Small sensor and semiconductor lines, and university clean rooms, need a parallel-light mask aligner: a machine that shadow-prints a chrome mask 1:1 onto a resist-coated wafer, either at a small gap or pressed together by vacuum. One seated operator aligns two marks by eye. Wafers come from one cassette and go to another untouched. Masks change several times a day.

The machine stands in a yellow clean room at 22 ± 1 °C, under a clean-air hood, on a floor that pumps shake. The resist needs 365 to 436 nm light. The user changes the lamp, so opening its housing must signal the supply to switch off.

A control cabinet (24 V, 12 V, motor currents, emergency stop) and a 250 W, 40 V arc-lamp supply exist and stand apart. The house gives compressed air at 5 bar, clean air, nitrogen, and vacuum 80 kPa below atmosphere.

| Need | Target or limit |
|---|---|
| Volume | 120 a year |
| Works cost | at most €60,000 |
| Wafer | 100 mm, 0.525 mm thick |
| Mask | 5 inch: 126.6 mm square, 2.3 mm thick |
| Cassettes | 25 slots, 4.76 mm pitch |
| Floor space in operation, doors and drawers shut | 1,250 x 1,000 mm |
| Height | at most 1,550 mm |
| Mass | at most 250 kg |
| Wafer shift, both ways | at least ±4 mm, settable to 1 µm |
| Wafer and mask rotation | at least ±4° each |
| Printing gap | 0 to 80 µm, steps of 2 µm or less |
| Marks | 55 to 90 mm apart; view movable 14 mm both ways |
| Finest line, vacuum contact | 2 µm |
| Light evenness over the wafer | ±5% |
| Machine's own motions per wafer | at most 30 s |
| Outer skin | at most 60 °C |

# The design

## Getting eyes and light over the same mask

1. **Load cases.** Four govern:
   - Vacuum contact inside a 130 mm seal draws wafer and mask together with π/4 × 130² × 0.08 = 1,060 N.
   - An operator may lean on the head with 100 N.
   - The lamp gives off 250 W.
   - A hand places a knob to about 0.1 mm, so a 1 µm setting needs a 100:1 reduction.

2. **The mask stays and the wafer moves.** Moving the mask would put crossed slides round its 172 mm holder, in the way of wafer loading. Under the wafer they fit a 160 mm square. The mask only turns, ±5°, by a tangent screw.

3. **The light path is folded twice.** With a straight stack, the collimator lens at 987 mm, its 320 mm focal length and the reflector's 230 mm between foci put the arc at 1,537 mm. The lamp's upper end would stand at 1,611 mm, over the limit. Two 45° mirrors bring the machine to 1,400 mm. The one by the lamp is a cold mirror, which passes heat to a finned sink. A 19-element fly's-eye lens evens the light.

4. **Microscope and lamp share one shuttling head.** A beam splitter in the exposure path would cost ultraviolet. Instead the collimator sits 125 mm behind the microscope, and an air cylinder moves the head forward by that much. The beam is 130 mm wide because the head may stand 8 mm off centre both ways: 50 + 11.3 = 61.3 mm, inside the 65 mm radius. A wafer shifted by 6 mm needs 67.3 mm, so a stop that centres the head for exposure must be added.

5. **The head swings 60° on a column for mask changes.** Leaning on the handle with the head forward acts 0.58 m from the column: 100 × 0.58 / 0.125 = 460 N on each of two 40 mm bore bearings. The head itself, an estimated 30 kg with its centre up to 0.3 m away, adds 300 × 0.3 / 0.125 = 720 N. Such bearings (6008) carry about 11,000 N at rest, nine times the sum. The column is grey iron.

6. **The table top floats on four air isolators.** Rubber alone, sagging 2.5 mm, resonates near 10 Hz, where floors move. Four isolators of 60 kg carry 240 kg; the load on each, with the head back and forward, is still to be summed. A notch in the top, 560 mm wide at its mouth and 270 mm deep, makes room for knees.

## One micrometre by hand

7. **One grip, two ratios.** Motor stages would strain the cost aim, and micrometers move one axis at a time. A ball lever of 24 mm below its pivot and 96 mm above gives 4:1. A second stick rocks the whole lever about a point 1.4 mm above its ball, with the knob 140 mm up, which gives 100:1.

8. **Crossed-roller slides carry two iron plates.** The plates are 10 mm thick and ground. Stop pins in slots limit travel to ±5 mm. A linear stepper on a 72 mm arm turns the wafer: 6.3 mm gives 5°.

9. **The lift is a fine screw.** A 1 mm pitch, 24:120 gears and 200 motor steps a turn give 1 / (5 × 200) = 1 µm a step. The stroke is 28.5 mm, so the loading hand can pass under the mask.

10. **The wafer levels itself.** The chuck sits on a lapped ball seat of 40 mm radius centred in the wafer's face, so tilting does not shift the wafer. It rises against a floating plate that bears under the mask plate; vacuum then locks the seat.

## Wafers in and out untouched

11. **A three-armed hand.** A bought wafer robot would take a large share of the cost. The hand's stations lie 120° apart on a 140 mm radius, so one turn brings a new wafer and removes the old one. The third arm carries the levelling plate.

12. **Belts and elevators.** Each cassette needs 24 × 4.76 = 114.2 mm; the elevators travel 120 mm on 2 mm pitch screws. Two round belts carry each wafer.

## Making 120 a year

- **Base, head bed, microscope housing:** A356, sand-cast, then milled. Patterns pay at this volume and moulds for die casting do not. They need draft, 3 mm fillets and stock on the pads. The base's 690 x 800 x 7 mm floor weighs 10 kg; iron would make it 28 kg.
- **Column:** cast iron, turned.
- **Frame:** sawn steel tube with laser-cut plates, welded and powder-coated.
- **Covers and lamphouse:** laser-cut, bent sheet; no tooling.
- **Stage plates:** cast iron, milled and ground.
- **Stage and feeder brackets, tracks, scan plates:** aluminium 6061, milled.
- **Ball seat and socket:** stainless 420, turned and lapped.
- **Chamber seal:** moulded silicone, because its thin lip cannot be cut cleanly.
- **Bought:** slides, bearings, motors, cylinders, valves, optics, lamp, isolators, switches.

## Order of assembly

1. Weld the table frame; fit feet, casters, drawer, isolators and top.
2. Set the base with its posts on the top.
3. Build the stage upward: slides, rotation ring, lift, socket, chuck; then the grip.
4. Fit elevators, tracks, hand, column, valves and board; connect hoses and wires.
5. Lower the cover, then fit the mask plate and holder.
6. Build the swing table, scan plates, shuttle, head and microscope.
7. Fit the illuminator, lamphouse and hood; centre the lamp and print test wafers.

## Check against the brief

| Target | Verdict |
|---|---|
| 120 a year | Not shown: the processes suit it, but hours per machine must be worked out; no line trial yet |
| Cost | Not costed; the parts list must be priced before release; hand-moved stages, own wafer hand and untooled sheet serve it |
| Wafer, mask, cassettes | Met: 102 mm chuck top, 127.3 mm nest, 25 slots served |
| Floor space | Met: about 1,130 x 895 mm, casters turned out and head forward |
| Height | Met: 1,400 mm |
| Mass | To be weighed |
| Wafer shift | Met: ±5 mm one way, ±4.2 mm in both at once; beyond that the chuck top hits the mask holder, so the stop slots must be shortened; the 1 µm setting is to be tested |
| Rotation | Met: about ±5° for both |
| Gap | Steps met at 1 µm; true gap to be tested |
| Marks and view | Met: 50 to 100 mm apart, 16 mm both ways |
| 2 µm line, ±5% light | To be tested once the head can be centred, with the optics' yield from 365 to 436 nm |
| Motions | To be tested; drive speeds give about 26 s, 20 s of it the lift, which also rises to the hand and to the levelling plate; the table top's settling is not yet counted |
| Skin | To be tested; an estimated 40 m³/h of air warms by 250 / (1.2 × 1,005 × 0.0111) = 19 K |
| Lamp access | Open: a door switch opens the cabinet's safety loop; the buyer must confirm that this switches off the lamp supply |
| Clean room, 22 ± 1 °C | Not shown; particles are to be counted, mask and wafer growth worked out |
| Floor vibration | Missed with the head forward, as the top then touches its stops; otherwise to be tested |

**What I must still mend**

- Seat vacuum holds the chuck with only 0.08 × π × 20² = 100 N against the chamber's 1,060 N. The chamber may be fully evacuated only once the wafer bears on the mask; the control must enforce this, and a way to sense contact is still to be found.
- The isolators have set pressures and no levelling valves. An estimated 30 kg head moving 125 mm shifts 37 N m, so the top leans; rubber stops 3 mm below limit it, but pass on the floor's shake while they touch. Set pressures cannot right it, so levelling valves, missing from the model below, must do so before series release. The shake with the head forward is then to be measured, and so is their settling, which may lengthen the cycle.
- The eyepieces come 125 mm toward the operator, pushed by π/4 × 20² × 0.34 = 107 N. Throttles slow them, but the operator must sit back. Before any release a light barrier, missing from the model below, must stop the head while a face is in its way; the stopping distance is to be tested.
- The wafer is levelled to the mask plate, not to the mask, so holder and plate must be parallel; how closely is to be worked out.
- Nothing prevents swinging the head while it is forward; it would then reach past the table's side. There it could strike someone, so before any release an interlock, also missing below, must allow the swing only with the head back, and the stroke only with it swung in.

design.py (build123d, millimetres) builds the pieces and their assembly, and ends with product, the parts list, where each made piece names the folder of its shop programs. Its other words: bodies: what moves as one, the first standing still; joins: how the copies of a body hold; joints: a tree, each at 0 in the pose drawn; after: joints that move first; stops: copies that meet at the end of a range; loops: pins that close a linkage; couples: gears, screws, belts and cables; followers: pushed along until they touch; springs: their two ends; cables: drawn only; order: each copy with the way it comes from, and how far; show: about six seconds of the product at work; along: threaded on before the wire is fixed; bends: pressed aside as the other moves; seat: steadied by a rider; in_place: wound, tied or threaded where it sits; yearly: how many are made in a year; spec: the ratings, loads, sizes and flows of such a product; turn: leaves its place by turning; aside: pushed off its place meanwhile; drives: what moves each axis; tools: tool points with their payload; unit: two parts of one bought reducer or screw; harnesses: wires and cables with their ends, holds and runs, cut to length. Part 1 of 9:

FILE: design.py
"""Contact and proximity mask aligner on its isolation table, tooled for 100 mm wafers and 5-inch masks."""

from collections import namedtuple
from functools import cache
from itertools import accumulate
from math import acos, atan2, cos, degrees, dist, hypot, pi, radians, sin, sqrt, tan

from build123d import *


ADD, CUT = Mode.ADD, Mode.SUBTRACT
UP, DOWN, RIGHT, LEFT, BACK, FRONT = (0, 0, 1), (0, 0, -1), (1, 0, 0), (-1, 0, 0), (0, 1, 0), (0, -1, 0)
TURN = {UP: Rot(0, 0, 0), DOWN: Rot(180, 0, 0), RIGHT: Rot(0, 90, 0), LEFT: Rot(0, -90, 0), BACK: Rot(-90, 0, 0), FRONT: Rot(90, 0, 0)}
STANDING = (Align.CENTER, Align.CENTER, Align.MIN)
CENTRE = [(0, 0)]


# ---------------------------------------------------------------- patterns
def pm(half, middle=0):
    return middle - half, middle + half


def row(first, pitch, count):
    return [first + k * pitch for k in range(count)]


def grid(us, vs):
    return [(u, v) for u in us for v in vs]


def polar(r, angle, about=(0, 0)):
    return about[0] + r * cos(radians(angle)), about[1] + r * sin(radians(angle))


def circle(r, count, start=0):
    return [polar(r, a) for a in row(start, 360 / count, count)]


def around(centres, pattern):
    return [(a + u, b + v) for a, b in centres for u, v in pattern]


def swapped(pattern):
    return [(v, u) for u, v in pattern]


def rect(x0, x1, y0, y1, r=0):
    return [(x0, y0, r), (x1, y0, r), (x1, y1, r), (x0, y1, r)]


def oblong(w, d, r=0, at=(0, 0)):
    return rect(*pm(w / 2, at[0]), *pm(d / 2, at[1]), r)


def at_x(pattern, x):
    return [(x, y, z) for y, z in pattern]


def at_y(pattern, y):
    return [(x, y, z) for x, z in pattern]


def at_z(pattern, z):
    return [(x, y, z) for x, y in pattern]


def aim(points, way=UP, frames=(Location(),)):
    """Places at the points of each frame, their z axes along the way."""
    return [frame * Pos(*p) * TURN[way] for frame in frames for p in points]


# ---------------------------------------------------------------- sizes
PITCH = {2: 0.4, 2.5: 0.45, 3: 0.5, 4: 0.7, 5: 0.8, 6: 1, 8: 1.25, 10: 1.5, 12: 1.75, 16: 2}
CLEARANCE = {2: 2.4, 2.5: 2.9, 3: 3.4, 4: 4.5, 5: 5.5, 6: 6.6, 8: 9}
COUNTERBORE = {3: 6.5, 4: 8, 5: 10, 6: 11, 8: 15}
CAP_HEAD = {2: 3.8, 2.5: 4.5, 3: 5.5, 4: 7, 5: 8.5, 6: 10, 8: 13}
SHEET, THIN, FINE, CAST_FILLET = 2, 1.5, 1, 3
PRESS, IRON_PRESS, BUSH_PRESS, SEAT_FIT = 0.02, 0.016, 0.03, 0.01  # how much smaller the seat of a dowel, of one in grey iron, of a ball bush and of a ball bearing is reamed
NEMA17, NEMA11 = grid(pm(15.5), pm(15.5)), grid(pm(11.5), pm(11.5))

# Table
TOP_W, TOP_D, TOP_T, TABLE_Z = 1100, 820, 30, 650
TOP_Z = TABLE_Z - TOP_T
NOTCH_X, NOTCH_MOUTH, NOTCH_BACK, NOTCH_Y = 30, 560, 435, -140
TUBE, TUBE_WALL, UPPER_RAIL_H = 75, 2.3, 60
LEG_X, LEG_Y, LEG_Z, LEG_H, CAP_T = 510, 370, 127, 468, 3
LEGS = grid(pm(LEG_X), pm(LEG_Y))
LEG_TOP = LEG_Z + LEG_H
FRAME_IN_X, FRAME_IN_Y = LEG_X - TUBE / 2, LEG_Y - TUBE / 2
FRAME_OUT_X, FRAME_OUT_Y = LEG_X + TUBE / 2, LEG_Y + TUBE / 2
UPPER_RAIL_Z, FRAME_POST_Y, SIDE_PANEL_Y = 440, 138, -345
FOOT_PLATE, FOOT_PLATE_T, SOLE_T, BUFFER_H = 86, 15, 12, 35
BUFFERS = grid(pm(24), pm(24))
FOOT_PLATE_Z = LEG_Z - FOOT_PLATE_T
SOLE_Z = FOOT_PLATE_Z - BUFFER_H - SOLE_T
CASTERS, CASTER_HOLES, CASTER_PAD_T = grid(pm(LEG_X), (-240, 208)), grid(pm(26), pm(36)), 20
CASTER_Z = LEG_Z - CASTER_PAD_T
CASTER_SWIVEL, CASTER_TRAIL, CASTER_DROP, WHEEL_D = 35, 18, 69, 75
AIR_MOUNT_YS, AIR_MOUNT_HOLES = (-154, 243), grid([0], pm(46))
AIR_MOUNTS = grid(pm(LEG_X), AIR_MOUNT_YS)
MOUNT_PAD_T, BEARER_T, AIR_PORT = 8, 9, (0, 32, 40)
AIR_MOUNT_Z = UPPER_RAIL_Z + UPPER_RAIL_H + MOUNT_PAD_T
ISOLATORS = [Pos(x, y, AIR_MOUNT_Z) * Rot(0, 0, 180 * (y > 0)) for x, y in AIR_MOUNTS]
MOUNT_PORTS = aim([AIR_PORT], BACK, ISOLATORS)
BEARER_Z = TOP_Z - BEARER_T
BEARER_SCREW_IN, BEARER_SCREW_YS = 55, row(-300, 200, 4)
TOP_SCREWS = grid(pm(LEG_X - BEARER_SCREW_IN), BEARER_SCREW_YS)
BAR_RACK, BAR_RACK_T, BAR_PLACES = (98, 312), 10, grid(row(-69, 46, 4), [0])
HANGER_X, HANGER_TOP, HEADER, HEADER_L = 325, 565, 32, 136
DRAWER_HEADER = Pos(FRAME_IN_X, HEADER / 2 + 6 - FRAME_OUT_Y, HANGER_TOP + HEADER / 2) * TURN[LEFT]
DRAWER_X, DRAWER_Z, DRAWER_H, DRAWER_D = (HANGER_X + FRAME_IN_X) / 2, 320, 232, 385
HANGER_HALF, SLIDE_T, SLIDE_Z, SLIDE_L = (FRAME_IN_X - HANGER_X) / 2, 12.7, 210, 350
DRAWER_HALF = HANGER_HALF - SHEET - SLIDE_T
SLIDE_Y, SLIDE_HOLES = 190, pm(110)
DRAWER = Pos(DRAWER_X, -FRAME_OUT_Y, DRAWER_Z)
DRAWER_SLIDES = [DRAWER * Pos(SHEET - HANGER_HALF, SLIDE_Y, SLIDE_Z), DRAWER * Pos(HANGER_HALF - SHEET, SLIDE_Y, SLIDE_Z) * Rot(0, 0, 180)]
PULL, PULL_W, PULL_H, RATING_PLATE_T, STOP_PAD_T = (-9, 175), 84, 42, 0.5, 10
CABLE_HOLE, HOSE_HOLES = (255, -62), grid(row(-508, 29, 4), [180])
SUPPLY_INLETS, TABLE_INLET = grid(row(-448, 32, 3), [550]), (-330, 425)
TEES, TEE_HOLE, FITTING_L, HOSE_Y = [(-258, 250), (-133, 232), (-285, 525)], (8, 8), 18, FRAME_OUT_Y - 12
ELBOW_MOUTH = (FITTING_L, 0, 11)
REG_BRACKET_T, REG_BRACKET_HALF, REG_BRACKET_Z = 3, 24, 480
TABLE_REGULATORS = grid(pm(315), [FRAME_IN_Y - REG_BRACKET_HALF])
UPPER_RAIL_MID = UPPER_RAIL_Z + UPPER_RAIL_H / 2
HOSE_TIES = {"Rear panel-1": aim(at_y([*grid((-385, 20, 240), [240]), *grid((-100, 150), [525])], FRAME_OUT_Y), FRONT),
             "Rear rail-1": aim([(345, LEG_Y, LEG_Z + TUBE)]),
             "Upper rear rail-1": aim(at_y(grid((-220, -122), [UPPER_RAIL_MID]), FRAME_IN_Y), FRONT),
             "Frame post-1": aim([(-FRAME_IN_X, FRAME_POST_Y, 352)], RIGHT) + aim([(-LEG_X, FRAME_POST_Y + TUBE / 2, 330)], BACK),
             "Frame post-2": aim([(FRAME_IN_X, FRAME_POST_Y, 232)], LEFT),
             "Upper side rail-1": aim(at_x(grid((-20, 135), [UPPER_RAIL_MID]), -FRAME_IN_X), RIGHT),
             "Upper side rail-2": aim(at_x(grid((10, 135), [UPPER_RAIL_MID]), FRAME_IN_X), LEFT)}  # the mounts on each piece of the frame
FRAME_TIES = [(host, place) for host, places in HOSE_TIES.items() for place in places]
COIL, COIL_R = (61, -70), 52
CABLE_TIES, CONTROL_CABLE_D, CONDUIT_BORE, CONDUIT_D = [(-10, -28), (-290, -55), (-290, 65), (-10, 8)], 14, 29, 39
CONTROL_PLUG, LAMP_PLUG = Pos(250, -50, 520) * Rot(0, 0, -35) * Rot(0, -12, 0), Pos(217, 17, 435)
COUPLER, COUPLER_TIE = Pos(235, 79, 505) * Rot(0, 0, -40), (235, 45)

# Base and cover
BODY_X0, BODY_X1, BODY_Y0, BODY_Y1 = -310, 380, -403, 397
BODY_X = (BODY_X0 + BODY_X1) / 2
BASE_Z, BASE_H, BASE_WALL, BASE_TAPER, PAD_H, BASE_STOCK = 665, 51, 7, 8, 11, 4
PAD_Z, COVER_Z = BASE_Z + PAD_H, BASE_Z + BASE_H
RIB_T, RIB_H, RIB_XS, RIB_YS = 6, 32, (-130, 200), [(-255, 70), (-285, 20, 275), (-255, 325)]
DECK_Z, PLINTH_Z, FEEDER_TOP, LEAN = 835, 852, 889, 6
COVER_H = DECK_Z - COVER_Z
DECK_Y0 = BODY_Y0 + COVER_H * tan(radians(LEAN))
FASCIA = Pos(0, BODY_Y0, 0) * Rot(-LEAN, 0, 0)
BODY_FEET = grid(pm(305, BODY_X), (-335, 355))
CATCH_YS, CATCH_HOLES = (-328, 320), grid([0], (-7, 11))
HOOK_T, HOOK_YS = 4, row(-260, 260, 3)
SIDE_HOOKS = [Pos(BODY_X1 - SHEET - 10, y, DECK_Z - SHEET - HOOK_T) * Rot(0, 0, a) for a in (0, 180) for y in HOOK_YS]
STEP_X, STEP_Y, PLINTH_X, PLINTH_Y, GUARD_X, FEEDER_X, FEEDER_Y = -209, -317, 186, -275, -118, 170, -48
GUARD_SCREWS = grid((-195, -132), [PLINTH_Y + 11])
WINDOW, DISPLAY_HOLES = (325, 80), grid(pm(44), pm(22))
DECK_KEYS, START_KEY = grid(row(145, 14, 4), [-335]), (113, -335)
FEEDER_KEYS = grid(row(-263, 40, 4), [-110])
MODE_BOX, MODE_BOX_SCREWS, MODE_SWITCH = (43, -301), grid(pm(44), [0]), (-23, 8)
HATCH, HATCH_SCREWS = (-212, -195), grid(pm(76), pm(50))
BOARD, BOARD_W, BOARD_D, BOARD_T, SPACER_H = (266, 160), 88, 240, 1.6, 30
BOARD_HOLES, DISPLAY_W, DISPLAY_H = grid(pm(38), (-94, 7, 112)), 98, 54
MANIFOLD, MANIFOLD_HALF, MANIFOLD_END, MANIFOLD_H = (342, 167), 17, 115, 24
MANIFOLD_HOLES, GALLERY_X, PORT_Z, MANIFOLD_FOOT = grid([-2], pm(105)), 8, 8, Pos(*MANIFOLD, PAD_Z)
VACUUM_PORT, AIR_INLET_PORT, SWITCH_PORT = (GALLERY_X, -MANIFOLD_END, PORT_Z), (GALLERY_X, MANIFOLD_END, PORT_Z), (-9, -MANIFOLD_END, PORT_Z)
GAUGE_PORT = (GALLERY_X, -102, MANIFOLD_H)
VACUUM_GALLERY, AIR_GALLERY = 127, 89
VACUUM_INLET = MANIFOLD_FOOT * Pos(*VACUUM_PORT) * TURN[FRONT] * Rot(0, 0, 90)
AIR_INLET = MANIFOLD_FOOT * Pos(*AIR_INLET_PORT) * TURN[BACK] * Rot(0, 0, 200)
VACUUM_SWITCH, GAUGE_TAP = MANIFOLD_FOOT * Pos(*SWITCH_PORT) * TURN[FRONT], MANIFOLD_FOOT * Pos(*GAUGE_PORT)
VACUUM_VALVES, AIR_VALVES = ("chuck", "mask", "chamber", "seat", "hands", "spinner"), ("spinner lift", "shuttle out", "shuttle back", "shutter")
VALVES, VALVE_HOLES, VALVE_H = grid([0], row(-85.5, 19, 10)), [(-12, -5), (13, 5)], 44
VALVE_IN_X, VALVE_OUT_X, VALVE_PORTS = GALLERY_X, -3, [(-MANIFOLD_HALF, y, PORT_Z) for x, y in VALVES]
VALVE_SEATS, VALVE_OUTLETS = aim(at_z(VALVES, MANIFOLD_H), UP, [MANIFOLD_FOOT]), aim(VALVE_PORTS, LEFT, [MANIFOLD_FOOT])
PURGE_INLET, FLOAT_INLET = VALVE_SEATS[2] * Pos(0, 0, VALVE_H) * Rot(0, 0, 140), VALVE_SEATS[3] * Pos(0, 0, VALVE_H) * Rot(0, 0, 90)
TERMINAL, TERMINAL_HOLES = (280, 2), grid(pm(27.5), [0])
CONTROL_GLAND, LAMP_GLAND, FLOOR_HOSE_HOLES = (250, -62), (284, -52), [(278, -82), (240, -32)]
EARTH_SCREWS, COVER_EARTH, LUG_T, LUG_NUT_H, LOCK_WASHER_T = [(310, -32), (70, -315), (182, 364)], (68, -301), 0.8, 3.2, 0.5
WALL_PORTS = at_x(grid(row(205, 24, 3), [686]), BODY_X0 + 6.5)
RISER, RISER_W, RISER_D, RISER_T = (100, 365), 80, 65, 3
RISER_HOLES, RISER_PORTS = grid(pm(28), [-18]), [(0, -50), (24, -50), (24, -22)]
RISER_UNIONS = aim(at_z(around([RISER], RISER_PORTS), FEEDER_TOP))
RISER_OUTLETS = grid([-26], (-50, -21))
OUTLETS = aim(at_z(around([RISER], RISER_OUTLETS), FEEDER_TOP))
FLOOR_Z = BASE_Z + BASE_WALL
FLOOR_TIES = [(-20, -45), (130, -35), (-70, -8), (110, -2), (30, 305), (140, 296), (128, -256), (170, -140), (170, -20), (-95, 48), (20, 48), (165, 48),
              (-175, 240), (-50, 245), (150, 254), (-170, 292), (346, -70), (346, -205), (168, 83), (172, 330)]
DECK_TIES, WALL_TIES = grid(row(-225, 115, 5), [-366]), [(-300, 805), *grid((-200, -60, 80), [864])]
COVER_TIES = aim(at_z(DECK_TIES[::-1], DECK_Z - SHEET), DOWN) + aim(at_x(WALL_TIES, BODY_X0 + SHEET), RIGHT)

# Circuits: each socket's series, place, turn, and nets from pin 1 on
Socket = namedtuple("Socket", "series at turn pins")
BUS = ["SCK", "MOSI", "MISO", "CS", "LOAD", "RESET"]
STEPPERS = {name: [f"{name.upper()}_{phase}" for phase in ("A+", "A-", "B+", "B-")] for name in ("lift", "theta", "hand", "spinner", "send_mast", "receive_mast")}
MOTORS = {**STEPPERS, **{name: [f"{name.upper()}+", f"{name.upper()}-"] for name in ("send_belt", "receive_belt")}}
SENSORS = {name: ["+24V", name.upper(), "GND"] for name in ("lift_home", "theta_home", "hand_home", "edge", "send_wafer", "receive_wafer", "send_home", "receive_home", "vacuum")}
VALVE_NETS = [f"{name.upper().replace(' ', '_')}_VALVE" for name in VACUUM_VALVES + AIR_VALVES]
LEADS = {**MOTORS, **SENSORS, **{net.lower(): ["+24V", net] for net in VALVE_NETS}}
PLUGGED = {"J2": ["lift", "theta"], "J3": ["hand", "spinner", "send_belt", "receive_belt"], "J4": ["send_mast", "receive_mast"], "J5": ["lift_home", "theta_home"],
           "J6": ["hand_home", "edge", "send_wafer", "receive_wafer"], "J7": ["send_home", "receive_home"], "J8": [*map(str.lower, VALVE_NETS), "vacuum"]}
PINS = {ref: [net for unit in units for net in LEADS[unit]] for ref, units in PLUGGED.items()}
SENSED = [*map(str.upper, SENSORS), "SHUTTLE_OUT", "SHUTTLE_HOME"]
LINK_PINS = ["+24V", "GND", *BUS]
HEAD_PINS = ["VIEW+", "VIEW-", "+24V", "GND", "LOOP_A", "LOOP_B", "UV_A", "UV_K", "SHUTTLE_OUT", "SHUTTLE_HOME", "GND"]
CONTROL_PINS = [*PINS["J2"], *PINS["J3"][:4], *["+24V_IN"] * 3, None, "VIEW-", "VIEW-", None, "VIEW+", "VIEW+",
                *PINS["J3"][4:], *PINS["J4"], *[None] * 5,
                *["GND"] * 5, *HEAD_PINS[4:8], *BUS, *[None] * 5]
BOARD_PLUGS = {"J1": Socket("D-sub", (0, -108), 0, CONTROL_PINS), "J2": Socket("Micro-Fit", (-35, -76), 90, PINS["J2"]), "J3": Socket("Micro-Fit", (-35, -50), 90, PINS["J3"]),
               "J4": Socket("Micro-Fit", (-35, 88), 90, PINS["J4"] + [None] * 2), "J5": Socket("XH", (-36, -20), 90, PINS["J5"]), "J6": Socket("PHD", (-36, 26), 90, PINS["J6"]),
               "J7": Socket("XH", (-36, 56), 90, PINS["J7"] + [None]), "J8": Socket("PHD", (34, -28), 90, PINS["J8"] + [None]), "J9": Socket("XH", (32, -68), 90, LINK_PINS),
               "J10": Socket("Micro-Fit", (14, 110), 180, HEAD_PINS + [None] * 3)}
DECK_INPUTS, DECK_LAMPS = [*[f"DECK_KEY{k}" for k in range(1, 5)], "START", "MODE"], [f"DECK_LAMP{k}" for k in range(1, 5)]
FEEDER_INPUTS, FEEDER_LAMPS = [f"FEEDER_KEY{k}" for k in range(1, 5)], [f"FEEDER_LAMP{k}" for k in range(1, 5)]
PANEL_INPUTS, PANEL_LOADS = [f"SWITCH{k}" for k in range(1, 8)], ["AMBER1", "AMBER2", "RED1", "RED2", "COUNT"]
DISPLAY_PLUGS = {"J1": Socket("XH", (18, -20), 0, LINK_PINS), "J2": Socket("PHD", (18, 20), 0, ["+24V", "GND", *DECK_INPUTS, *DECK_LAMPS]),
                 "J3": Socket("PHD", (-20, 20), 0, ["+24V", "GND", *FEEDER_INPUTS, *FEEDER_LAMPS]), "J4": Socket("PHD", (-20, -20), 0, ["+24V", "GND", *PANEL_INPUTS, *PANEL_LOADS])}

# Regulator box, instrument panel and accessory case
REG_W, REG_D, REG_H, REG_GAP = 225, 170, 187, 8
REG_Y, REG_Z = 185, 695
REG_BOX = Pos(BODY_X0 - REG_GAP, REG_Y, REG_Z)
REGULATORS, REG_SCREWS = [(-182, -20), (-182, 45), (-102, -20)], grid(pm(60), (45, 160))
REGULATOR_SEATS = aim(at_z(REGULATORS, REG_H - THIN), UP, [REG_BOX]) + aim(at_z(TABLE_REGULATORS, REG_BRACKET_Z + REG_BRACKET_T), DOWN)
REG_PORT_DROP, REG_SWIVELS = 46, [*[(0, 0)] * len(REGULATORS), (90, 0), (90, -90)]  # how each inlet and outlet elbow is turned
REG_ELBOWS = [seat * Rot(0, 0, side) * Pos(20, 0, -REG_PORT_DROP) * TURN[RIGHT] * Rot(0, 0, swivel)
              for seat, swivels in zip(REGULATOR_SEATS, REG_SWIVELS) for side, swivel in zip((180, 0), swivels)]
REG_TEE = (-120, 30)
BOX_TEE = REG_BOX * Pos(REG_TEE[0], REG_D / 2 - THIN, REG_TEE[1]) * TURN[FRONT]
PANEL_W, PANEL_H, PANEL_D, PANEL_Z, STRIP_H = 254, 203, 80, 952, 48
PANEL_SPOT = Pos(-317, 77, 0) * Rot(0, 0, 20)
PANEL = Pos(0, 0, PANEL_Z) * PANEL_SPOT
PANEL_POST, PANEL_POST_HOLES, POST_PLATE_T = (80, 40), grid(pm(22), pm(16)), 4
PANEL_SCREWS, STRIP_SCREWS = grid([11], (72, 172)), [(11, 25)]
TOGGLES = [*grid((-96, -18, 25), [175]), *grid((-96, -58, -18), [133])]
AMBER_LAMPS, RED_LAMPS = grid((63, 101), [175]), grid((63, 101), [136])
COUNTER, COUNTER_HOLES, COUNTER_SWITCH = (4, 23), grid(pm(25.5), [0]), (42.5, 25)
BOX_TIE, FACE_TIE = PANEL * Pos(80, PANEL_D - SHEET, 45) * TURN[FRONT], PANEL * Pos(101, SHEET, 95) * TURN[BACK]
CASE_W, CASE_D, CASE_H, CASE_SEAM, CASE_FOOT, CASE_EDGE = 216, 280, 204, 70, 13, 18
CASE = Pos(-440, -118, TABLE_Z + CASE_FOOT)
CASE_LATCHES = [CASE * Rot(0, 0, a) * Pos(-CASE_W / 2, y, CASE_SEAM) for a in (0, 180) for y in pm(82)]

# Alignment stage
AXIS = (33, -160)
STAGE = Pos(*AXIS, 0)
WAY_H, WAY_OFFSET, SHORT_WAY, LONG_WAY = 8.5, 4.75, 125, 250
STAGE_WAYS, STAGE_TABLE, PLATE_T, STAGE_TRAVEL = 62, 160, 10, 5
X_TABLE_Z = PAD_Z + WAY_H
Y_TABLE_Z = X_TABLE_Z + PLATE_T + WAY_H
RING_Z, RING_H = Y_TABLE_Z + PLATE_T, 15
X_STOP, Y_STOP = (0, 25), (25, -62)
GIB_Y0, GIB_Y1, GIB_H = 9.5, 18, 8
GIB_HOLES, GIB_SCREWS = grid(pm(25), [(GIB_Y0 + GIB_Y1) / 2]), grid(row(-50, 50, 3), [GIB_H / 2])
RING_OUTER_HOLES, RING_INNER_HOLES = circle(41.5, 4, 45), circle(22.5, 4, 45)
HOUSING_Z, HOUSING_H, HOUSING_SPIGOT = RING_Z + RING_H, 26, 12
HOUSING_TOP = HOUSING_Z + HOUSING_H
MODULE, BACKLASH, PINION_TEETH, LIFT_TEETH, HAND_TEETH, GEAR_W, PINION_W = 1, 0.06, 24, 120, 48, 6, 7
LIFT_MOTOR = (-MODULE * (PINION_TEETH + LIFT_TEETH) / 2, 0)
GEAR_Z, LIFT_POSTS, LIFT_PITCH = HOUSING_TOP + 2, grid([0], pm(74)), 1
LIFT_PINION = STAGE * Pos(*LIFT_MOTOR, GEAR_Z) * Rot(0, 0, 180 / PINION_TEETH)
LIFT_BEARING_ZS = [*row(HOUSING_Z - HOUSING_SPIGOT + 5, -5, 2), *row(HOUSING_TOP - 10, 5, 2)]
BLOCK_Z, BLOCK_H, NUT_HOLES, SOCKET_HOLES = 774, 38, circle(13, 3), circle(41, 4, 45)
SOCKET_Z, SEAT_R, SEAT_H, SEAT_HOLES = BLOCK_Z + BLOCK_H, 40, 18, circle(11, 3, 30)
CHUCK_Z, CHUCK_H, SOCKET_FLOOR = 838, 17, 2.5
WAFER_Z, WAFER_D, WAFER_T, WAFER_FLAT = CHUCK_Z + CHUCK_H, 100, 0.525, 32.5  # SEMI M1, 100 mm
MASK_Z, MASK, MASK_T = 884, 126.6, 2.3  # SEMI P1, 5 inch
LIFT_STROKE = MASK_Z - WAFER_Z - WAFER_T
THETA_ARM, THETA_Z, THETA_RANGE = 72, 741, 5
THETA_STROKE = round(THETA_ARM * tan(radians(THETA_RANGE)), 1)
THETA_BRACKET_HOLES, THETA_MOTOR_Y, THETA_SPRING_Y = grid([THETA_ARM + 10], (-20, 12)), 28, -32
CHUCK_GROOVES, CHUCK_PORT, CHAMBER_PORT, SEAT_PIN = (12, 30, 45), (45, 0), polar(57, 60), (-41, 0)
SEAT_PORT, SEAT_RISER, SEAT_FEED, O_RING_BED = (47, 0, 28), (20, 0), (16.5, 0), 1.15
STAGE_ELBOWS = [*[p * Rot(0, 0, -90) for p in aim(at_z([CHUCK_PORT, CHAMBER_PORT], CHUCK_Z), DOWN, [STAGE])],
                STAGE * Pos(0, 0, BLOCK_Z) * Pos(*SEAT_PORT) * TURN[RIGHT] * Rot(0, 0, 90)]
SENSOR_L, SENSOR_PITCH, SENSOR_GAP, LIFT_SENSOR, THETA_SENSOR = 25, 0.5, 0.6, (13, -66), (62, -12.3, 733)
THETA_SENSOR_SEAT = THETA_SENSOR[0] - THETA_ARM, THETA_SPRING_Y + 2, THETA_SENSOR[2] - RING_Z
GRIP_X, GRIP_ARM_HOLES, GRIP_STAND_HOLES = 250, [*grid([95], pm(19)), (108, 0)], grid(pm(26), pm(52))
GRIP = STAGE * Pos(GRIP_X, 0, 0)
GRIP_BALL_Z, GRIP_SHORT, FINE_SHORT, COARSE_RATIO, FINE_RATIO, STICK_X = 740, 24, 1.4, 4, 100, -75
GRIP_PIVOT_Z, FINE_PIVOT_Z = GRIP_BALL_Z + GRIP_SHORT, GRIP_BALL_Z + FINE_SHORT
GRIP_Z, FINE_KNOB_Z = GRIP_PIVOT_Z + COARSE_RATIO * GRIP_SHORT, FINE_PIVOT_Z + FINE_RATIO * FINE_SHORT
STICK_Z, NECK_L = GRIP_PIVOT_Z - 2, 18
FINE_STICK = 6, [(-11, 0, 0), (STICK_X, 0, 0), (STICK_X, 0, FINE_KNOB_Z - STICK_Z)], 12  # rod, corners, bend radius
MASK_PLATE_Z, MASK_PLATE_T, MASK_POSTS = 867, 19, grid([125], (-52, 85))
MASK_RING_Z, HOLDER_Z, KEEPER_Z = 876, 878, 883.05
HOLDER_HOLES, KEEPERS = circle(81.5, 4, -15), [polar(99, a) for a in (20, 160, 200, 340)]
MASK_PORT, MASK_GROOVE_HALF = (82.5, 0), 60
MASK_FITTING = STAGE * Pos(*MASK_PORT, MASK_RING_Z - 8.5) * TURN[DOWN] * Rot(0, 0, 30)
RING_PIN, SPRING_PIN, TANGENT_Z, MASK_SPRING_Z = (20, -80), (70, -89), 861, 855.2
TANGENT_X, TANGENT_HOLES, TANGENT_TRAVEL = 104, [(0, -9), (22, 9)], 7
TANGENT = STAGE * Pos(RING_PIN[0] + 2.5, RING_PIN[1], TANGENT_Z) * TURN[RIGHT]
TANGENT_THREAD = pm(7 + TANGENT_TRAVEL, TANGENT_X - RING_PIN[0] - 2.5)
RING_PIN_Z, SPRING_PIN_Z = MASK_RING_Z - 23, MASK_PLATE_Z - 14
MASK_SPRING_L = dist(RING_PIN, SPRING_PIN) - 4
MASK_SPRING = STAGE * Pos(*RING_PIN, MASK_SPRING_Z) * Rot(0, 0, degrees(atan2(SPRING_PIN[1] - RING_PIN[1], SPRING_PIN[0] - RING_PIN[0]))) * Pos(2.5, 0, 0) * TURN[RIGHT]

# Feeder
HAND_R, CHUCK_BEARING = 140, -40
HAND_LOCAL = polar(-HAND_R, CHUCK_BEARING)
HAND_AXIS = polar(-HAND_R, CHUCK_BEARING, AXIS)
HAND = Pos(*HAND_AXIS, 0)
UNLOAD, PREALIGN = polar(HAND_R, CHUCK_BEARING + 120, HAND_AXIS), polar(HAND_R, CHUCK_BEARING + 240, HAND_AXIS)
ARM_ANGLES = row(CHUCK_BEARING + 60, 120, 3)
SHELF_Z, HUB_Z, STAR_Z, STAR_T, HAND_T = 827, 838, 862, 3, 3
HAND_MOTOR = (-MODULE * (PINION_TEETH + HAND_TEETH) / 2, 0)
HAND_PINION = HAND * Pos(*HAND_MOTOR, HUB_Z) * Rot(0, 0, 180 / PINION_TEETH)
HUB_HOLES, HAND_HOLES = circle(14.5, 3, ARM_ANGLES[0] + 60), grid((-30, -10), [0])
SUCTION_ARMS, HUB_R, HUB_FEED_R, HUB_FEED_Z, HAND_FEED_X, HAND_SENSOR = ARM_ANGLES[::2], 18.5, 13, 12.5, -40, (0, 17)
CHANNEL_MID, CHANNEL_L, CHANNEL_COVER_T = (HUB_FEED_R + HAND_R + HAND_FEED_X) / 2, HAND_R + HAND_FEED_X - HUB_FEED_R, 0.5
CALIBRATOR_FLOAT, CALIBRATOR_HOLES, PAD_R, PAD_ANGLES = 1, circle(9, 3), 92, pm(18, 90)
CALIBRATOR_PADS = [polar(r, a) for r in pm(PAD_R) for a in PAD_ANGLES]
HAND_PORT, HUB_SEAL_ZS = (8, 0, 812), (7.75, 17.25)
HAND_ELBOW = HAND * Pos(*HAND_PORT) * TURN[RIGHT] * Rot(0, 0, 60)
ARM_ENDS = [HAND * Rot(0, 0, a) * Pos(HAND_R, 0, STAR_Z - HAND_T) for a in ARM_ANGLES]
CASSETTE_Y, NOSE_Y, TRACK_Z, TRACK_W, TRACK_H, AXLE_Z = 272, 278, 838, 40, 15, 846
BELT_X, BELT_R, BELT_D, DRIVE_Y = 24, 8.5, 3, -30
SEND, RECEIVE = Pos(*PREALIGN, 0), Pos(*UNLOAD, 0)
SEND_L, RECEIVE_L = NOSE_Y - PREALIGN[1], NOSE_Y - UNLOAD[1]
SEND_POSTS, RECEIVE_POSTS = grid([0], (50, 310)), grid([0], (28, 124))
TRACK_POSTS = around([PREALIGN], SEND_POSTS) + around([UNLOAD], RECEIVE_POSTS)
POST_FOOT_HOLES, POST_TOP_HOLES, BRACKET_HOLES = grid(pm(28), [0]), grid(pm(12), [0]), grid([0], pm(8, DRIVE_Y))
AXLES = [SEND * Pos(0, DRIVE_Y, AXLE_Z), SEND * Pos(0, SEND_L, AXLE_Z), RECEIVE * Pos(0, DRIVE_Y, AXLE_Z), RECEIVE * Pos(0, RECEIVE_L, AXLE_Z)]
AXLE_BEARINGS = [[axle * Pos(x, 0, 0) * TURN[way] for x, way in zip(pm(TRACK_W / 2), (RIGHT, LEFT))] for axle in AXLES]
BELT_MOTOR_X, BELT_MOTOR_HOLES, PULLEY_SCREW = -42, grid([0], pm(6)), 8.5
WAFER_STOPS, EDGE_SENSOR = [polar(WAFER_D / 2 + 2, a) for a in pm(17, 270)], (0, -49)
SPINNER_Z, SPINNER_STROKE, AIR_SLIDE_Z, AIR_SLIDE_HOLES = 820, 3.4, 790, grid(pm(9), pm(12))
AIR_SLIDE, AIR_SLIDE_PORT = SEND * Pos(0, SEND_POSTS[0][1] - 8, AIR_SLIDE_Z), (15, -7, 0)
SPINNER_ELBOW = SEND * Pos(0, 0, SPINNER_Z - 40) * TURN[DOWN]
SEND_SENSOR, RECEIVE_SENSOR = (0, 200), (0, 0)
WAFER_SENSORS = [SEND * Pos(*SEND_SENSOR, TRACK_Z + TRACK_H), RECEIVE * Pos(*RECEIVE_SENSOR, TRACK_Z + TRACK_H)]
ELEVATOR_SPOTS = [(PREALIGN[0], CASSETTE_Y), (UNLOAD[0], CASSETTE_Y)]
ELEVATORS = aim(at_z(ELEVATOR_SPOTS, 0))
MAST_Y, MAST_FOOT_H, PLATFORM_Z, PLATFORM_T, CARRIAGE_H, ELEVATOR_STROKE, ELEVATOR_LEAD = 82, 44, 721, 6, 30, 120, 2
MASTS = [e * Pos(0, MAST_Y, 0) for e in ELEVATORS]
CARRIAGE_Z = PLATFORM_Z + PLATFORM_T
MAST_TOP, MAST_ROD_Z = CARRIAGE_Z + CARRIAGE_H + ELEVATOR_STROKE, PAD_Z + 20
MAST_RODS, MAST_FOOT_HOLES, PLATFORM_HOLES, LEAD_NUT_HOLES = grid(pm(36), [0]), grid(pm(54), [0]), grid(pm(20), pm(7)), grid(pm(8), [0])
SLOTS, SLOT_PITCH, FIRST_SLOT, CASSETTE_H = 25, 4.76, 14.53, 143  # SEMI E1 cassette
CASSETTE_PINS, MAST_SENSOR = [*grid(pm(43.8), [19.8]), *grid(pm(25.8), [34.2])], (38, -14.5)  # they take the H-bar between them
HOME_SENSORS = [STAGE * Pos(*LIFT_SENSOR, BLOCK_Z - 1 - SENSOR_GAP), STAGE * Pos(*THETA_SENSOR) * TURN[BACK], HAND * Pos(*HAND_SENSOR, HUB_Z - SENSOR_GAP),
                *[m * Pos(*MAST_SENSOR, PAD_Z + MAST_FOOT_H - SENSOR_GAP) for m in MASTS]]
SENSOR_NUTS = [STAGE * Pos(*LIFT_SENSOR, HOUSING_TOP), STAGE * Pos(THETA_SENSOR[0], THETA_SPRING_Y + 2, THETA_SENSOR[2]) * TURN[BACK],
               HAND * Pos(*HAND_SENSOR, SHELF_Z) * TURN[DOWN], *aim(at_z([MAST_SENSOR], PAD_Z + MAST_FOOT_H - 10), DOWN, MASTS)]
GRIP_SPOT, MAST_SPOTS, POST_SPOTS = (AXIS[0] + GRIP_X, AXIS[1]), around(ELEVATOR_SPOTS, [(0, MAST_Y)]), [HAND_AXIS, *around([AXIS], MASK_POSTS)]

# Column, scan stage and shuttle
COLUMN_AXIS, COLUMN_TOP, COLUMN_HOLES, SPINDLE_HOLES = (90, 160), 898, circle(73, 6), grid(pm(20), pm(20))
COLUMN = Pos(*COLUMN_AXIS, 0)
COLUMN_PAD, COLUMN_PAD_BORE = 172, 120
COLUMN_H, COLUMN_FOOT, CAST_STOCK = COLUMN_TOP - PAD_Z, 13, 3
BEARING_SPAN, SWING, DETENT_R = 140, 60, 55
DETENT_ANGLES, DETENT_BALL, DETENT_HOLE, DETENT_STROKE = pm(15, 180), 8, 6, (-0.5, 1.9)
DETENTS = aim(at_z([polar(DETENT_R, a) for a in DETENT_ANGLES], COLUMN_TOP + sqrt(DETENT_BALL**2 - DETENT_HOLE**2) / 2), UP, [COLUMN])
SCAN, SHUTTLE = 8, 125
HEAD_X = AXIS[0] - SCAN
HEAD = Pos(HEAD_X, 0, 0)
COLUMN_IN_HEAD = (COLUMN_AXIS[0] - HEAD_X, COLUMN_AXIS[1])
SWING_Z, SWING_T = 900, 14
SCAN_X_Z = SWING_Z + SWING_T + WAY_H
SCAN_Y_Z = SCAN_X_Z + PLATE_T + WAY_H
RAIL_Z = SCAN_Y_Z + PLATE_T
SCAN_MID, SCAN_D, SCAN_W, SCAN_X_WAYS, SCAN_Y_WAYS = (0, 65), 290, 196, 128, 86
SCAN_Y0, SCAN_Y1 = pm(SCAN_D / 2, SCAN_MID[1])
SCAN_X_STOP, SCAN_Y_STOP, SHUTTLE_DOG = (0, 20), (-25, 100), (25, 170)
RAIL_XS, RAIL_HOLES = pm(66), grid([0], row(-120, 40, 7))
RAIL_BLOCKS, RAIL_BLOCK_HOLES = grid(RAIL_XS, (68, 172)), grid(pm(12.5), pm(10))
CYLINDER_X, CYLINDER_Y, CYLINDER_RISE, CYLINDER_HOLES, LUG_Y = 135, 15, 28, grid(pm(19), (8, 182)), -25
LEVER_X, LEVER_Y, LEVER_Z, LEVER_SHORT, FULCRUM_Z = -229, -65, 1057, 30, 1082
CYLINDER_PORTS, REED_YS = [(0, y, CYLINDER_RISE + 14) for y in (8, 182)], row(31, SHUTTLE, 2)
CYLINDER = HEAD * Pos(CYLINDER_X, CYLINDER_Y, RAIL_Z)
THROTTLES = [CYLINDER * Pos(*port) * Rot(0, 0, 90) for port in CYLINDER_PORTS]
LEVER_TILT = degrees(atan2(SCAN, sqrt(LEVER_SHORT**2 - SCAN**2)))
LEVER = HEAD * Pos(LEVER_X, LEVER_Y, LEVER_Z) * Rot(0, LEVER_TILT, 0)
SCAN_POST, FULCRUM_POST, SCAN_POST_HOLES = (-166, LEVER_Y), (-172, -25), grid(pm(10), [0])

# Illuminator
BED_Z, BED_H, BED_HALF, BED_Y0, BED_Y1, BED_FLOOR = RAIL_Z + 16, 116, 104, -122, 215, 10
LUG_Z, LUG_SEAT = RAIL_Z + CYLINDER_RISE - BED_Z, rect(CYLINDER_X - 20, CYLINDER_X + 30, LUG_Y, LUG_Y + 30, 11)
BEAM_Y, BEAM_Z, LAMP_Y = AXIS[1] + SHUTTLE, 61, 240
CELL_HOLES, CELL_RING_HOLES = circle(70, 4, 45), circle(71.5, 3)
CELL = HEAD * Pos(0, BEAM_Y, BED_Z + BED_FLOOR)
OPTICS_T, OPTICS_HOLES = 8, [*grid(pm(55), [-116]), *grid(pm(90), (38, 120))]
OPTICS_Z = BED_Z + BED_H + OPTICS_T
OPTICS = HEAD * Pos(0, 0, OPTICS_Z)
HOOD_HALF, HOOD_H, HOOD_BROW, HOOD_RAKE = 103, 156, 118, 32
HOUSE_HALF, HOUSE_Y0, HOUSE_Y1, HOUSE_H = 97, 42, 330, 307.5
CHEEK_T, CHEEK_FEET, CHEEK_SIDE_HOLES = 10, pm(45), grid((-10, 55), [12])
HOOD_CHEEK_X, LAMP_CHEEK_X = HOOD_HALF - SHEET - CHEEK_T / 2, HOUSE_HALF - THIN - CHEEK_T / 2
CHEEK_SCREWS = around(grid(pm(HOOD_CHEEK_X), [BEAM_Y]) + grid(pm(LAMP_CHEEK_X), [LAMP_Y]), grid([0], CHEEK_FEET))
MIRROR_L, COLD_MIRROR_L, MIRROR_T = 140, 110, 6
MIRROR_AT, COLD_MIRROR_AT = [polar(MIRROR_T / 2, a, (0, BEAM_Z)) for a in (135, -45)]  # each coated face lies on the beam's axis
LAMP_CHEEK_H, LAMP_SHELF_T, LAMP_POST_H, LAMP_SEAT = 134, 6, 100, 64
LAMP = OPTICS * Pos(0, LAMP_Y, LAMP_CHEEK_H + LAMP_SHELF_T)
REFLECTOR_HOLES, LAMP_POSTS, LAMP_SOCKET_HOLES = grid(pm(62), pm(62)), grid([87], pm(24)), grid(pm(22), [0])
LAMP_SLIDE_Z, LAMP_CLAMPS, LAMP_SHIFT = LAMP_POST_H + 6, grid([0], pm(42)), 3
ELLIPSE_A, ELLIPSE_C, REFLECTOR_H = 140, 115, 85
ARC_Z = REFLECTOR_H - (ELLIPSE_A - ELLIPSE_C)
LAMP_SOCKET, CUT_OUT = LAMP * Pos(0, 0, ARC_Z + LAMP_SEAT - 4), (-85, -74)
SINK_HOLES, STAND_Y, STAND_HOLES, SENSOR_SPOT = grid(pm(45), [LAMP_Y]), 146, grid(pm(36), [0]), (36, 72)
SHUTTER_R, SHUTTER_SWING, ACTUATOR_HOLES = 52, 60, grid(pm(11), [0])
SHUTTER = OPTICS * Pos(0, STAND_Y - 6, BEAM_Z + SHUTTER_R) * TURN[BACK]
SHUTTER_PORT, SHUTTER_INLET = (15, 0, -14), (76, 319, -OPTICS_T)
BARREL = OPTICS * Pos(0, STAND_Y + 14, BEAM_Z) * TURN[FRONT]
HOUSE_VENTS, VENT_W = grid(row(-74.25, 13.5, 12), [270]), 6
DOOR_Y, DOOR_Z, DOOR_W, DOOR_H = 226, 205, 172, 170
DOOR = OPTICS * Pos(-HOUSE_HALF, DOOR_Y, DOOR_Z)
HINGE, LATCH_Y, INTERLOCK, INTERLOCK_HOLES = (-4, DOOR_W / 2 + 4), -58, (-98, 55), grid([0], pm(8))
DOOR_EARTH, HOUSE_EARTH = (55, -45), (-60, 160)
BOND_STUDS = [*aim(at_y([HOUSE_EARTH], HOUSE_Y1 - THIN), FRONT, [OPTICS]), *aim(at_x([DOOR_EARTH], 0), RIGHT, [DOOR])]
LATCH = DOOR * Pos(-THIN, LATCH_Y, 0) * TURN[LEFT]
STARTER_W, STARTER_D, STARTER_H, STARTER_Y, STARTER_Z = 98, 180, 206, 160, 66.5
STARTER = OPTICS * Pos(HOUSE_HALF, STARTER_Y, STARTER_Z)
STARTER_VENTS, STARTER_CLEATS = grid(row(25, 15, 5), (109, 163)), (88, 198)
STARTER_SCREW_YS, CLEAT_T = (-60, 60), 4
STARTER_HOLES = grid(STARTER_SCREW_YS, STARTER_CLEATS)
FAN, FAN_HOLES = (190, 215), grid(pm(35.75), pm(35.75))
GUIDE_TIE = STARTER * Pos(96, -90, -84) * TURN[FRONT]
IGNITER_HOLES, SOURCE_HOLES, SOURCE_LEADS = grid([50], (18, 44)), grid((45, 85), (-75, -30)), (65, -52)
GLAND_HOLES, STARTER_EARTH, GROMMETS = grid((25, 57), [72]), (87, 72), [(128, 185), (90, 110)]
EARTH_STUDS = [STARTER * Pos(*STARTER_EARTH, 0), *BOND_STUDS]
HEAD_GLANDS = aim(at_z(GLAND_HOLES, -THIN), DOWN, [STARTER])
HOUSE_CLIPS = aim(at_y(grid(pm(62), [170]), HOUSE_Y0 + THIN), BACK, [OPTICS])

# Microscope
SCOPE = HEAD * Pos(0, AXIS[1], 0)
SCOPE_Z, SCOPE_H, SCOPE_HALF, SCOPE_Y0, SCOPE_Y1 = 905, 80, 128, -118, 32
SCOPE_LEVELS = [(113, SCOPE_Y0 + 13, SCOPE_Y1 - 1.7, 0), (118, SCOPE_Y0 + 1.4, SCOPE_Y1 - 1.4, 14), (SCOPE_HALF - 0.9, SCOPE_Y0 + 0.9, SCOPE_Y1 - 0.9, 38),
                (SCOPE_HALF, SCOPE_Y0, SCOPE_Y1, SCOPE_H + CAST_STOCK)]  # half width, front, back, height
LID_Z, LID_T, BRIDGE_T = SCOPE_Z + SCOPE_H, 6, 12
NECK_Z, NECK_H = LID_Z + LID_T + BRIDGE_T, 73
LID_HOLES, NECK_HOLES, PRISM_MOUNT_HOLES = grid(pm(119), (-109, 23)), grid(pm(33), (-48, 22)), grid(pm(7), [18])
ARM_Z, ARM_H, ARM_Y0, ARM_Y1 = 1016, 63, -65, BED_Y0 - AXIS[1]
FOCUS_POSTS, FOCUS_SCREW, FOCUS, FOCUS_PITCH = [(-71, -40), (82, -40)], (104, 10), 3, 0.75
FOCUS_SHOULDER, FOCUS_RELIEF = ARM_Z - FOCUS - NECK_Z, 2.5
ARM_SCREWS = grid([x for x, y in FOCUS_POSTS], (19, 49))
ARM_SCREW_SEATS = [rect(*pm(11.5, x), BED_Y0 + 12, BED_Y0 + 36, 6.5) for x, y in FOCUS_POSTS]
HANDLE_XS, HANDLE_LEGS, HANDLE_RAKE = (-108, 124), (100, 85), 17
SWING_HANDLE = 10, [(HANDLE_XS[0], HANDLE_LEGS[0], 0), *at_z(grid(HANDLE_XS, [0]), 0), (HANDLE_XS[1], HANDLE_LEGS[1], 0)], 24  # rod, corners, bend radius
HANDLE_IN_ARMS = Pos(0, -125, -8) * Rot(HANDLE_RAKE, 0, 0)
CARRIER_X, CARRIER_RANGE, CARRIER_W, CARRIER_Z = 38, (25, 50), 24, 935
OBJECTIVE_SLOT, DIAL_TICKS = oblong(2 * CARRIER_RANGE[1] + 26, 26, 12), circle(19.25, 20)
GUIDE_RODS, SPACING_SCREW, SPACING_STOP = grid((-22, -66), [950]), (-42, 969), (-60, 926)
SPACING_ENDS = [SCOPE * Pos(side * SCOPE_HALF, *SPACING_SCREW) * TURN[way] * Rot(0, 0, spin) for side, way, spin in ((-1, LEFT, 180), (1, RIGHT, 0))]
BARREL_L, LOCK_AT, LIGHT_PORT = 50, 34, (0, CARRIER_Z + 32.5)
BINOCULAR = SCOPE * Pos(0, 0, NECK_Z + NECK_H + 10)
EYE_TILT, EYE_XS, BINOCULAR_H, BINOCULAR_LID_T, PRISM_ROOM = 30, pm(32), 57.5, 4.5, rect(-50, 50, -84, 20, 8)
EYE_FACE = Pos(0, -108, 32) * Rot(90 - EYE_TILT, 0, 0)
BINOCULAR_HOLES, DOVETAIL_HOLES = grid(pm(57), (-80, 22)), circle(23, 3, 90)


# ---------------------------------------------------------------- features
def mirrored(half):
    """A closed outline from its right half."""
    return [*half, *[(-p[0], *p[1:]) for p in reversed(half)]]


def section(axis, at):
    return {"x": Plane.YZ.offset(at), "y": Plane.XZ.offset(-at), "z": Plane.XY.offset(at)}[axis]


def outline(points, plane=Plane.XY):
    """A sketch through the corners (u, v) or (u, v, radius)."""
    with BuildSketch(plane) as sketch:
        with BuildLine():
            Polyline(*[p[:2] for p in points], close=True)
        make_face()
        for r in sorted({p[2] for p in points if len(p) > 2 and p[2]}):
            fillet([v for v in sketch.vertices() if any(p[2:] == (r,) and dist(p[:2], (v.X, v.Y)) < 1e-4 for p in points)], r)
    return sketch.sketch


def push(sketch, length, axis, mode):
    extrude(sketch, length, dir={"x": RIGHT, "y": BACK, "z": UP}[axis], mode=mode)


def slab(points, start, end, axis="z", mode=ADD):
    """An outline extruded along an axis; it is drawn in (x, y), (x, z) or (y, z)."""
    push(outline(points, section(axis, start)), end - start, axis, mode)


def slots(centres, length, width, angle, start, end, axis="z", mode=CUT):
    with BuildSketch(section(axis, start)) as sketch:
        with Locations(*centres):
            SlotOverall(length, width, rotation=angle)
    push(sketch.sketch, end - start, axis, mode)


def tapered(levels, mode=ADD):
    """Drafted walls through (outline, z) levels."""
    loft([outline(points, section("z", z)).face() for points, z in levels], ruled=True, mode=mode)


def block(x0, x1, y0, y1, z0, z1, mode=ADD):
    with Locations(((x0 + x1) / 2, (y0 + y1) / 2, (z0 + z1) / 2)):
        Box(abs(x1 - x0), abs(y1 - y0), abs(z1 - z0), mode=mode)


def rods(d, length, points, way=UP, mode=ADD):
    with Locations(*aim(points, way)):
        Cylinder(d / 2, length, align=STANDING, mode=mode)


def disc(d, z0, z1, mode=ADD):
    rods(d, z1 - z0, [(0, 0, z0)], UP, mode)


def blend(builder, spots, reach):
    """Casting fillets in the inside corners round each spot of the plan."""
    fillet([e for e in builder.edges() if any(dist(tuple(e.center())[:2], at) < reach for at in spots) and e.is_interior], CAST_FILLET)


def turned(profile, mode=ADD):
    """A profile of (radius, z) revolved about z."""
    revolve(outline(profile, Plane.XZ), Axis.Z, mode=mode)


def shaft(start, *steps, lead=0.5):
    """Diameters (d, up to z) along z, with a chamfer at both ends."""
    profile, z = [], start
    for d, end in steps:
        profile += [(d / 2, z), (d / 2, end)]
        z = end
    first, last = profile[0][0], profile[-1][0]
    turned([(0, start), (first - lead, start), (first, start + lead), *profile[1:-1], (last, z - lead), (last - lead, z), (0, z)])


def hexagon(across, z0, z1, mode=ADD):
    slab(circle(across / sqrt(3), 6), z0, z1, mode=mode)


def drill(d, depth, points, way=DOWN):
    rods(d, depth, points, way, CUT)


def bolt_holes(m, depth, points, way=DOWN, counterbore=0):
    drill(CLEARANCE[m], depth, points, way)
    if counterbore:
        drill(COUNTERBORE[m], counterbore, points, way)


def sunk_holes(m, depth, points, way=DOWN):
    """Holes for ISO 10642 heads."""
    drill(CLEARANCE[m], depth, points, way)
    with Locations(*aim(points, way)):
        Cone(1.12 * m, m / 2, 0.62 * m, align=STANDING, mode=CUT)


def hose_ports(points, way, length=0):
    """M5 for a push-in fitting, and a passage behind it."""
    drill(5, 7, points, way)
    if length:
        drill(3.2, length, points, way)


def box_tube(w, h, length, wall=TUBE_WALL):
    slab(oblong(w, h, 2 * wall), 0, length)
    slab(oblong(w - 2 * wall, h - 2 * wall, wall), 0, length, mode=CUT)


def folded(line, t, start, end, axis, radius=None):
    """Bent sheet: the metal lies to the left of the line, and the inside radius is one thickness unless given."""
    radius = radius or t
    ways = [(Vector(*b) - Vector(*a)).normalized() for a, b in zip(line, line[1:])]
    near, far = [], []
    for point, a, b in zip(line, [ways[0], *ways], [*ways, ways[-1]]):
        mitre, turn = Vector(-a.Y - b.Y, a.X + b.X) * (t / (1 + a.dot(b))), a.cross(b).Z
        radii = (0, 0) if abs(turn) < 1e-9 else (radius + t, radius) if turn > 0 else (radius, radius + t)
        near.append((*point, radii[0]))
        far.append((point[0] + mitre.X, point[1] + mitre.Y, radii[1]))
    slab(near + far[::-1], start, end, axis)


def bent_rod(d, points, radius):
    with BuildLine() as path:
        FilletPolyline(*points, radius=radius)
    with BuildSketch(Plane(points[0], z_dir=Vector(*points[1]) - Vector(*points[0]))) as round_bar:
        Circle(d / 2)
    sweep(round_bar.sketch, path.wire())


def ball_end(z, way):
    """A lever's ball, and the tapered neck that leaves it along the way."""
    with Locations(*aim([(0, 0, z)], way)):
        Sphere(3.98)
        with Locations((0, 0, 3)):
            Cone(2.25, 4.005, NECK_L - 3, align=STANDING)


def gear_teeth(teeth, z0, z1):
    """Involute spur teeth of 20 degrees, one of them on +x."""
    pitch = MODULE * teeth / 2
    base, root, tip = pitch * cos(radians(20)), pitch - 1.25 * MODULE, pitch + MODULE
    involute = lambda r: tan(acos(base / r)) - acos(base / r)
    half = lambda r: degrees((pi * MODULE / 2 - BACKLASH) / (2 * pitch) + involute(pitch) - involute(max(r, base)))
    foot = max(root, base)
    with BuildLine() as tooth:
        for side in (-1, 1):
            ThreePointArc(*[polar(r, side * half(r)) for r in (foot, pitch, tip)])
            if foot > root:
                Line(polar(root, side * half(root)), polar(foot, side * half(foot)))
        Line(polar(tip, -half(tip)), polar(tip, half(tip)))
        Line(polar(root, half(root)), polar(root, 360 / teeth - half(root)))
    with BuildSketch(section("z", z0)) as sketch:
        make_face([edge.rotate(Axis.Z, a) for a in row(0, 360 / teeth, teeth) for edge in tooth.edges()])
    push(sketch.sketch, z1 - z0, "z", ADD)


def way_holes(length, spread, moving, along="x", about=(0, 0)):
    """The screws of a pair of crossed-roller ways; the fixed rails lie outside."""
    pattern = grid(row(-0.4 * length, 0.4 * length, 3), pm(spread + (-WAY_OFFSET if moving else WAY_OFFSET)))
    return around([about], pattern if along == "x" else swapped(pattern))


def gib_holes():
    return [(x, side * (STAGE_WAYS + y)) for side in (-1, 1) for x, y in GIB_HOLES]


def way_places(frame, z, spread, along="x", about=(0, 0)):
    return [frame * Pos(*about, z) * Rot(0, 0, a + (0 if along == "x" else 90)) * Pos(0, spread, 0) for a in (0, 180)]

X_WAYS, Y_WAYS = way_places(STAGE, PAD_Z, STAGE_WAYS), way_places(STAGE, X_TABLE_Z + PLATE_T, STAGE_WAYS, "y")


def spot(place, x=0, y=0, z=0):
    return list((place * Pos(x, y, z)).position)


def heading(place, way=UP):
    return list((place * Pos(*way)).position - place.position)


def case_corners(z, downward=False):
    """The case's four upright edges at a height; x and y point into the case."""
    flip = Rot(0, 0, 90) * Rot(180, 0, 0) if downward else Rot(0, 0, 0)
    return [CASE * Pos(x, y, z) * Rot(0, 0, 90 * k) * flip for k, (x, y, r) in enumerate(oblong(CASE_W, CASE_D))]


# ---------------------------------------------------------------- standard parts and bought units used in several places
@cache
def make_cap_screw(m, length):
    with BuildPart() as p:
        shaft(-length, (m, 0), (CAP_HEAD[m], m), lead=m / 10)
        hexagon(0.8 * m, 0.45 * m, m, CUT)
    return p.part


@cache
def make_button_screw(m, length):
    with BuildPart() as p:
        turned([(0, -length), (m / 2, -length), (m / 2, 0), (0.95 * m, 0), (0.95 * m, 0.1 * m), (0.72 * m, 0.38 * m), (0.38 * m, 0.55 * m), (0, 0.55 * m)])
        hexagon(0.6 * m, 0.2 * m, m, CUT)
    return p.part


@cache
def make_sunk_screw(m, length):
    with BuildPart() as p:
        turned([(0, -length), (m / 2, -length), (m / 2, -0.62 * m), (1.12 * m, 0), (0, 0)])
        hexagon(0.62 * m, -0.4 * m, 0, CUT)
    return p.part


@cache
def make_pan_screw():
    with BuildPart() as p:
        turned([(0, -6), (1.5, -6), (1.5, 0), (2.8, 0), (2.8, 2.4, 1.3), (0, 2.4)])
        for angle in (0, 90):
            slots(CENTRE, 3.2, 0.7, angle, 1, 2.4)
    return p.part


@cache
def make_set_screw(m, length):
    with BuildPart() as p:
        shaft(-length, (m, 0), lead=0.12 * m)
        hexagon(m / 2, -0.39 * length, 0, CUT)
    return p.part


@cache
def make_wood_screw():
    with BuildPart() as p:
        turned([(0, -30), (0.2, -30), (2.5, -24), (2.5, -2.5), (5, 0), (0, 0)])
    return p.part


@cache
def make_dowel(d, length):
    with BuildPart() as p:
        shaft(0, (d, length), lead=d / 10)
    return p.part
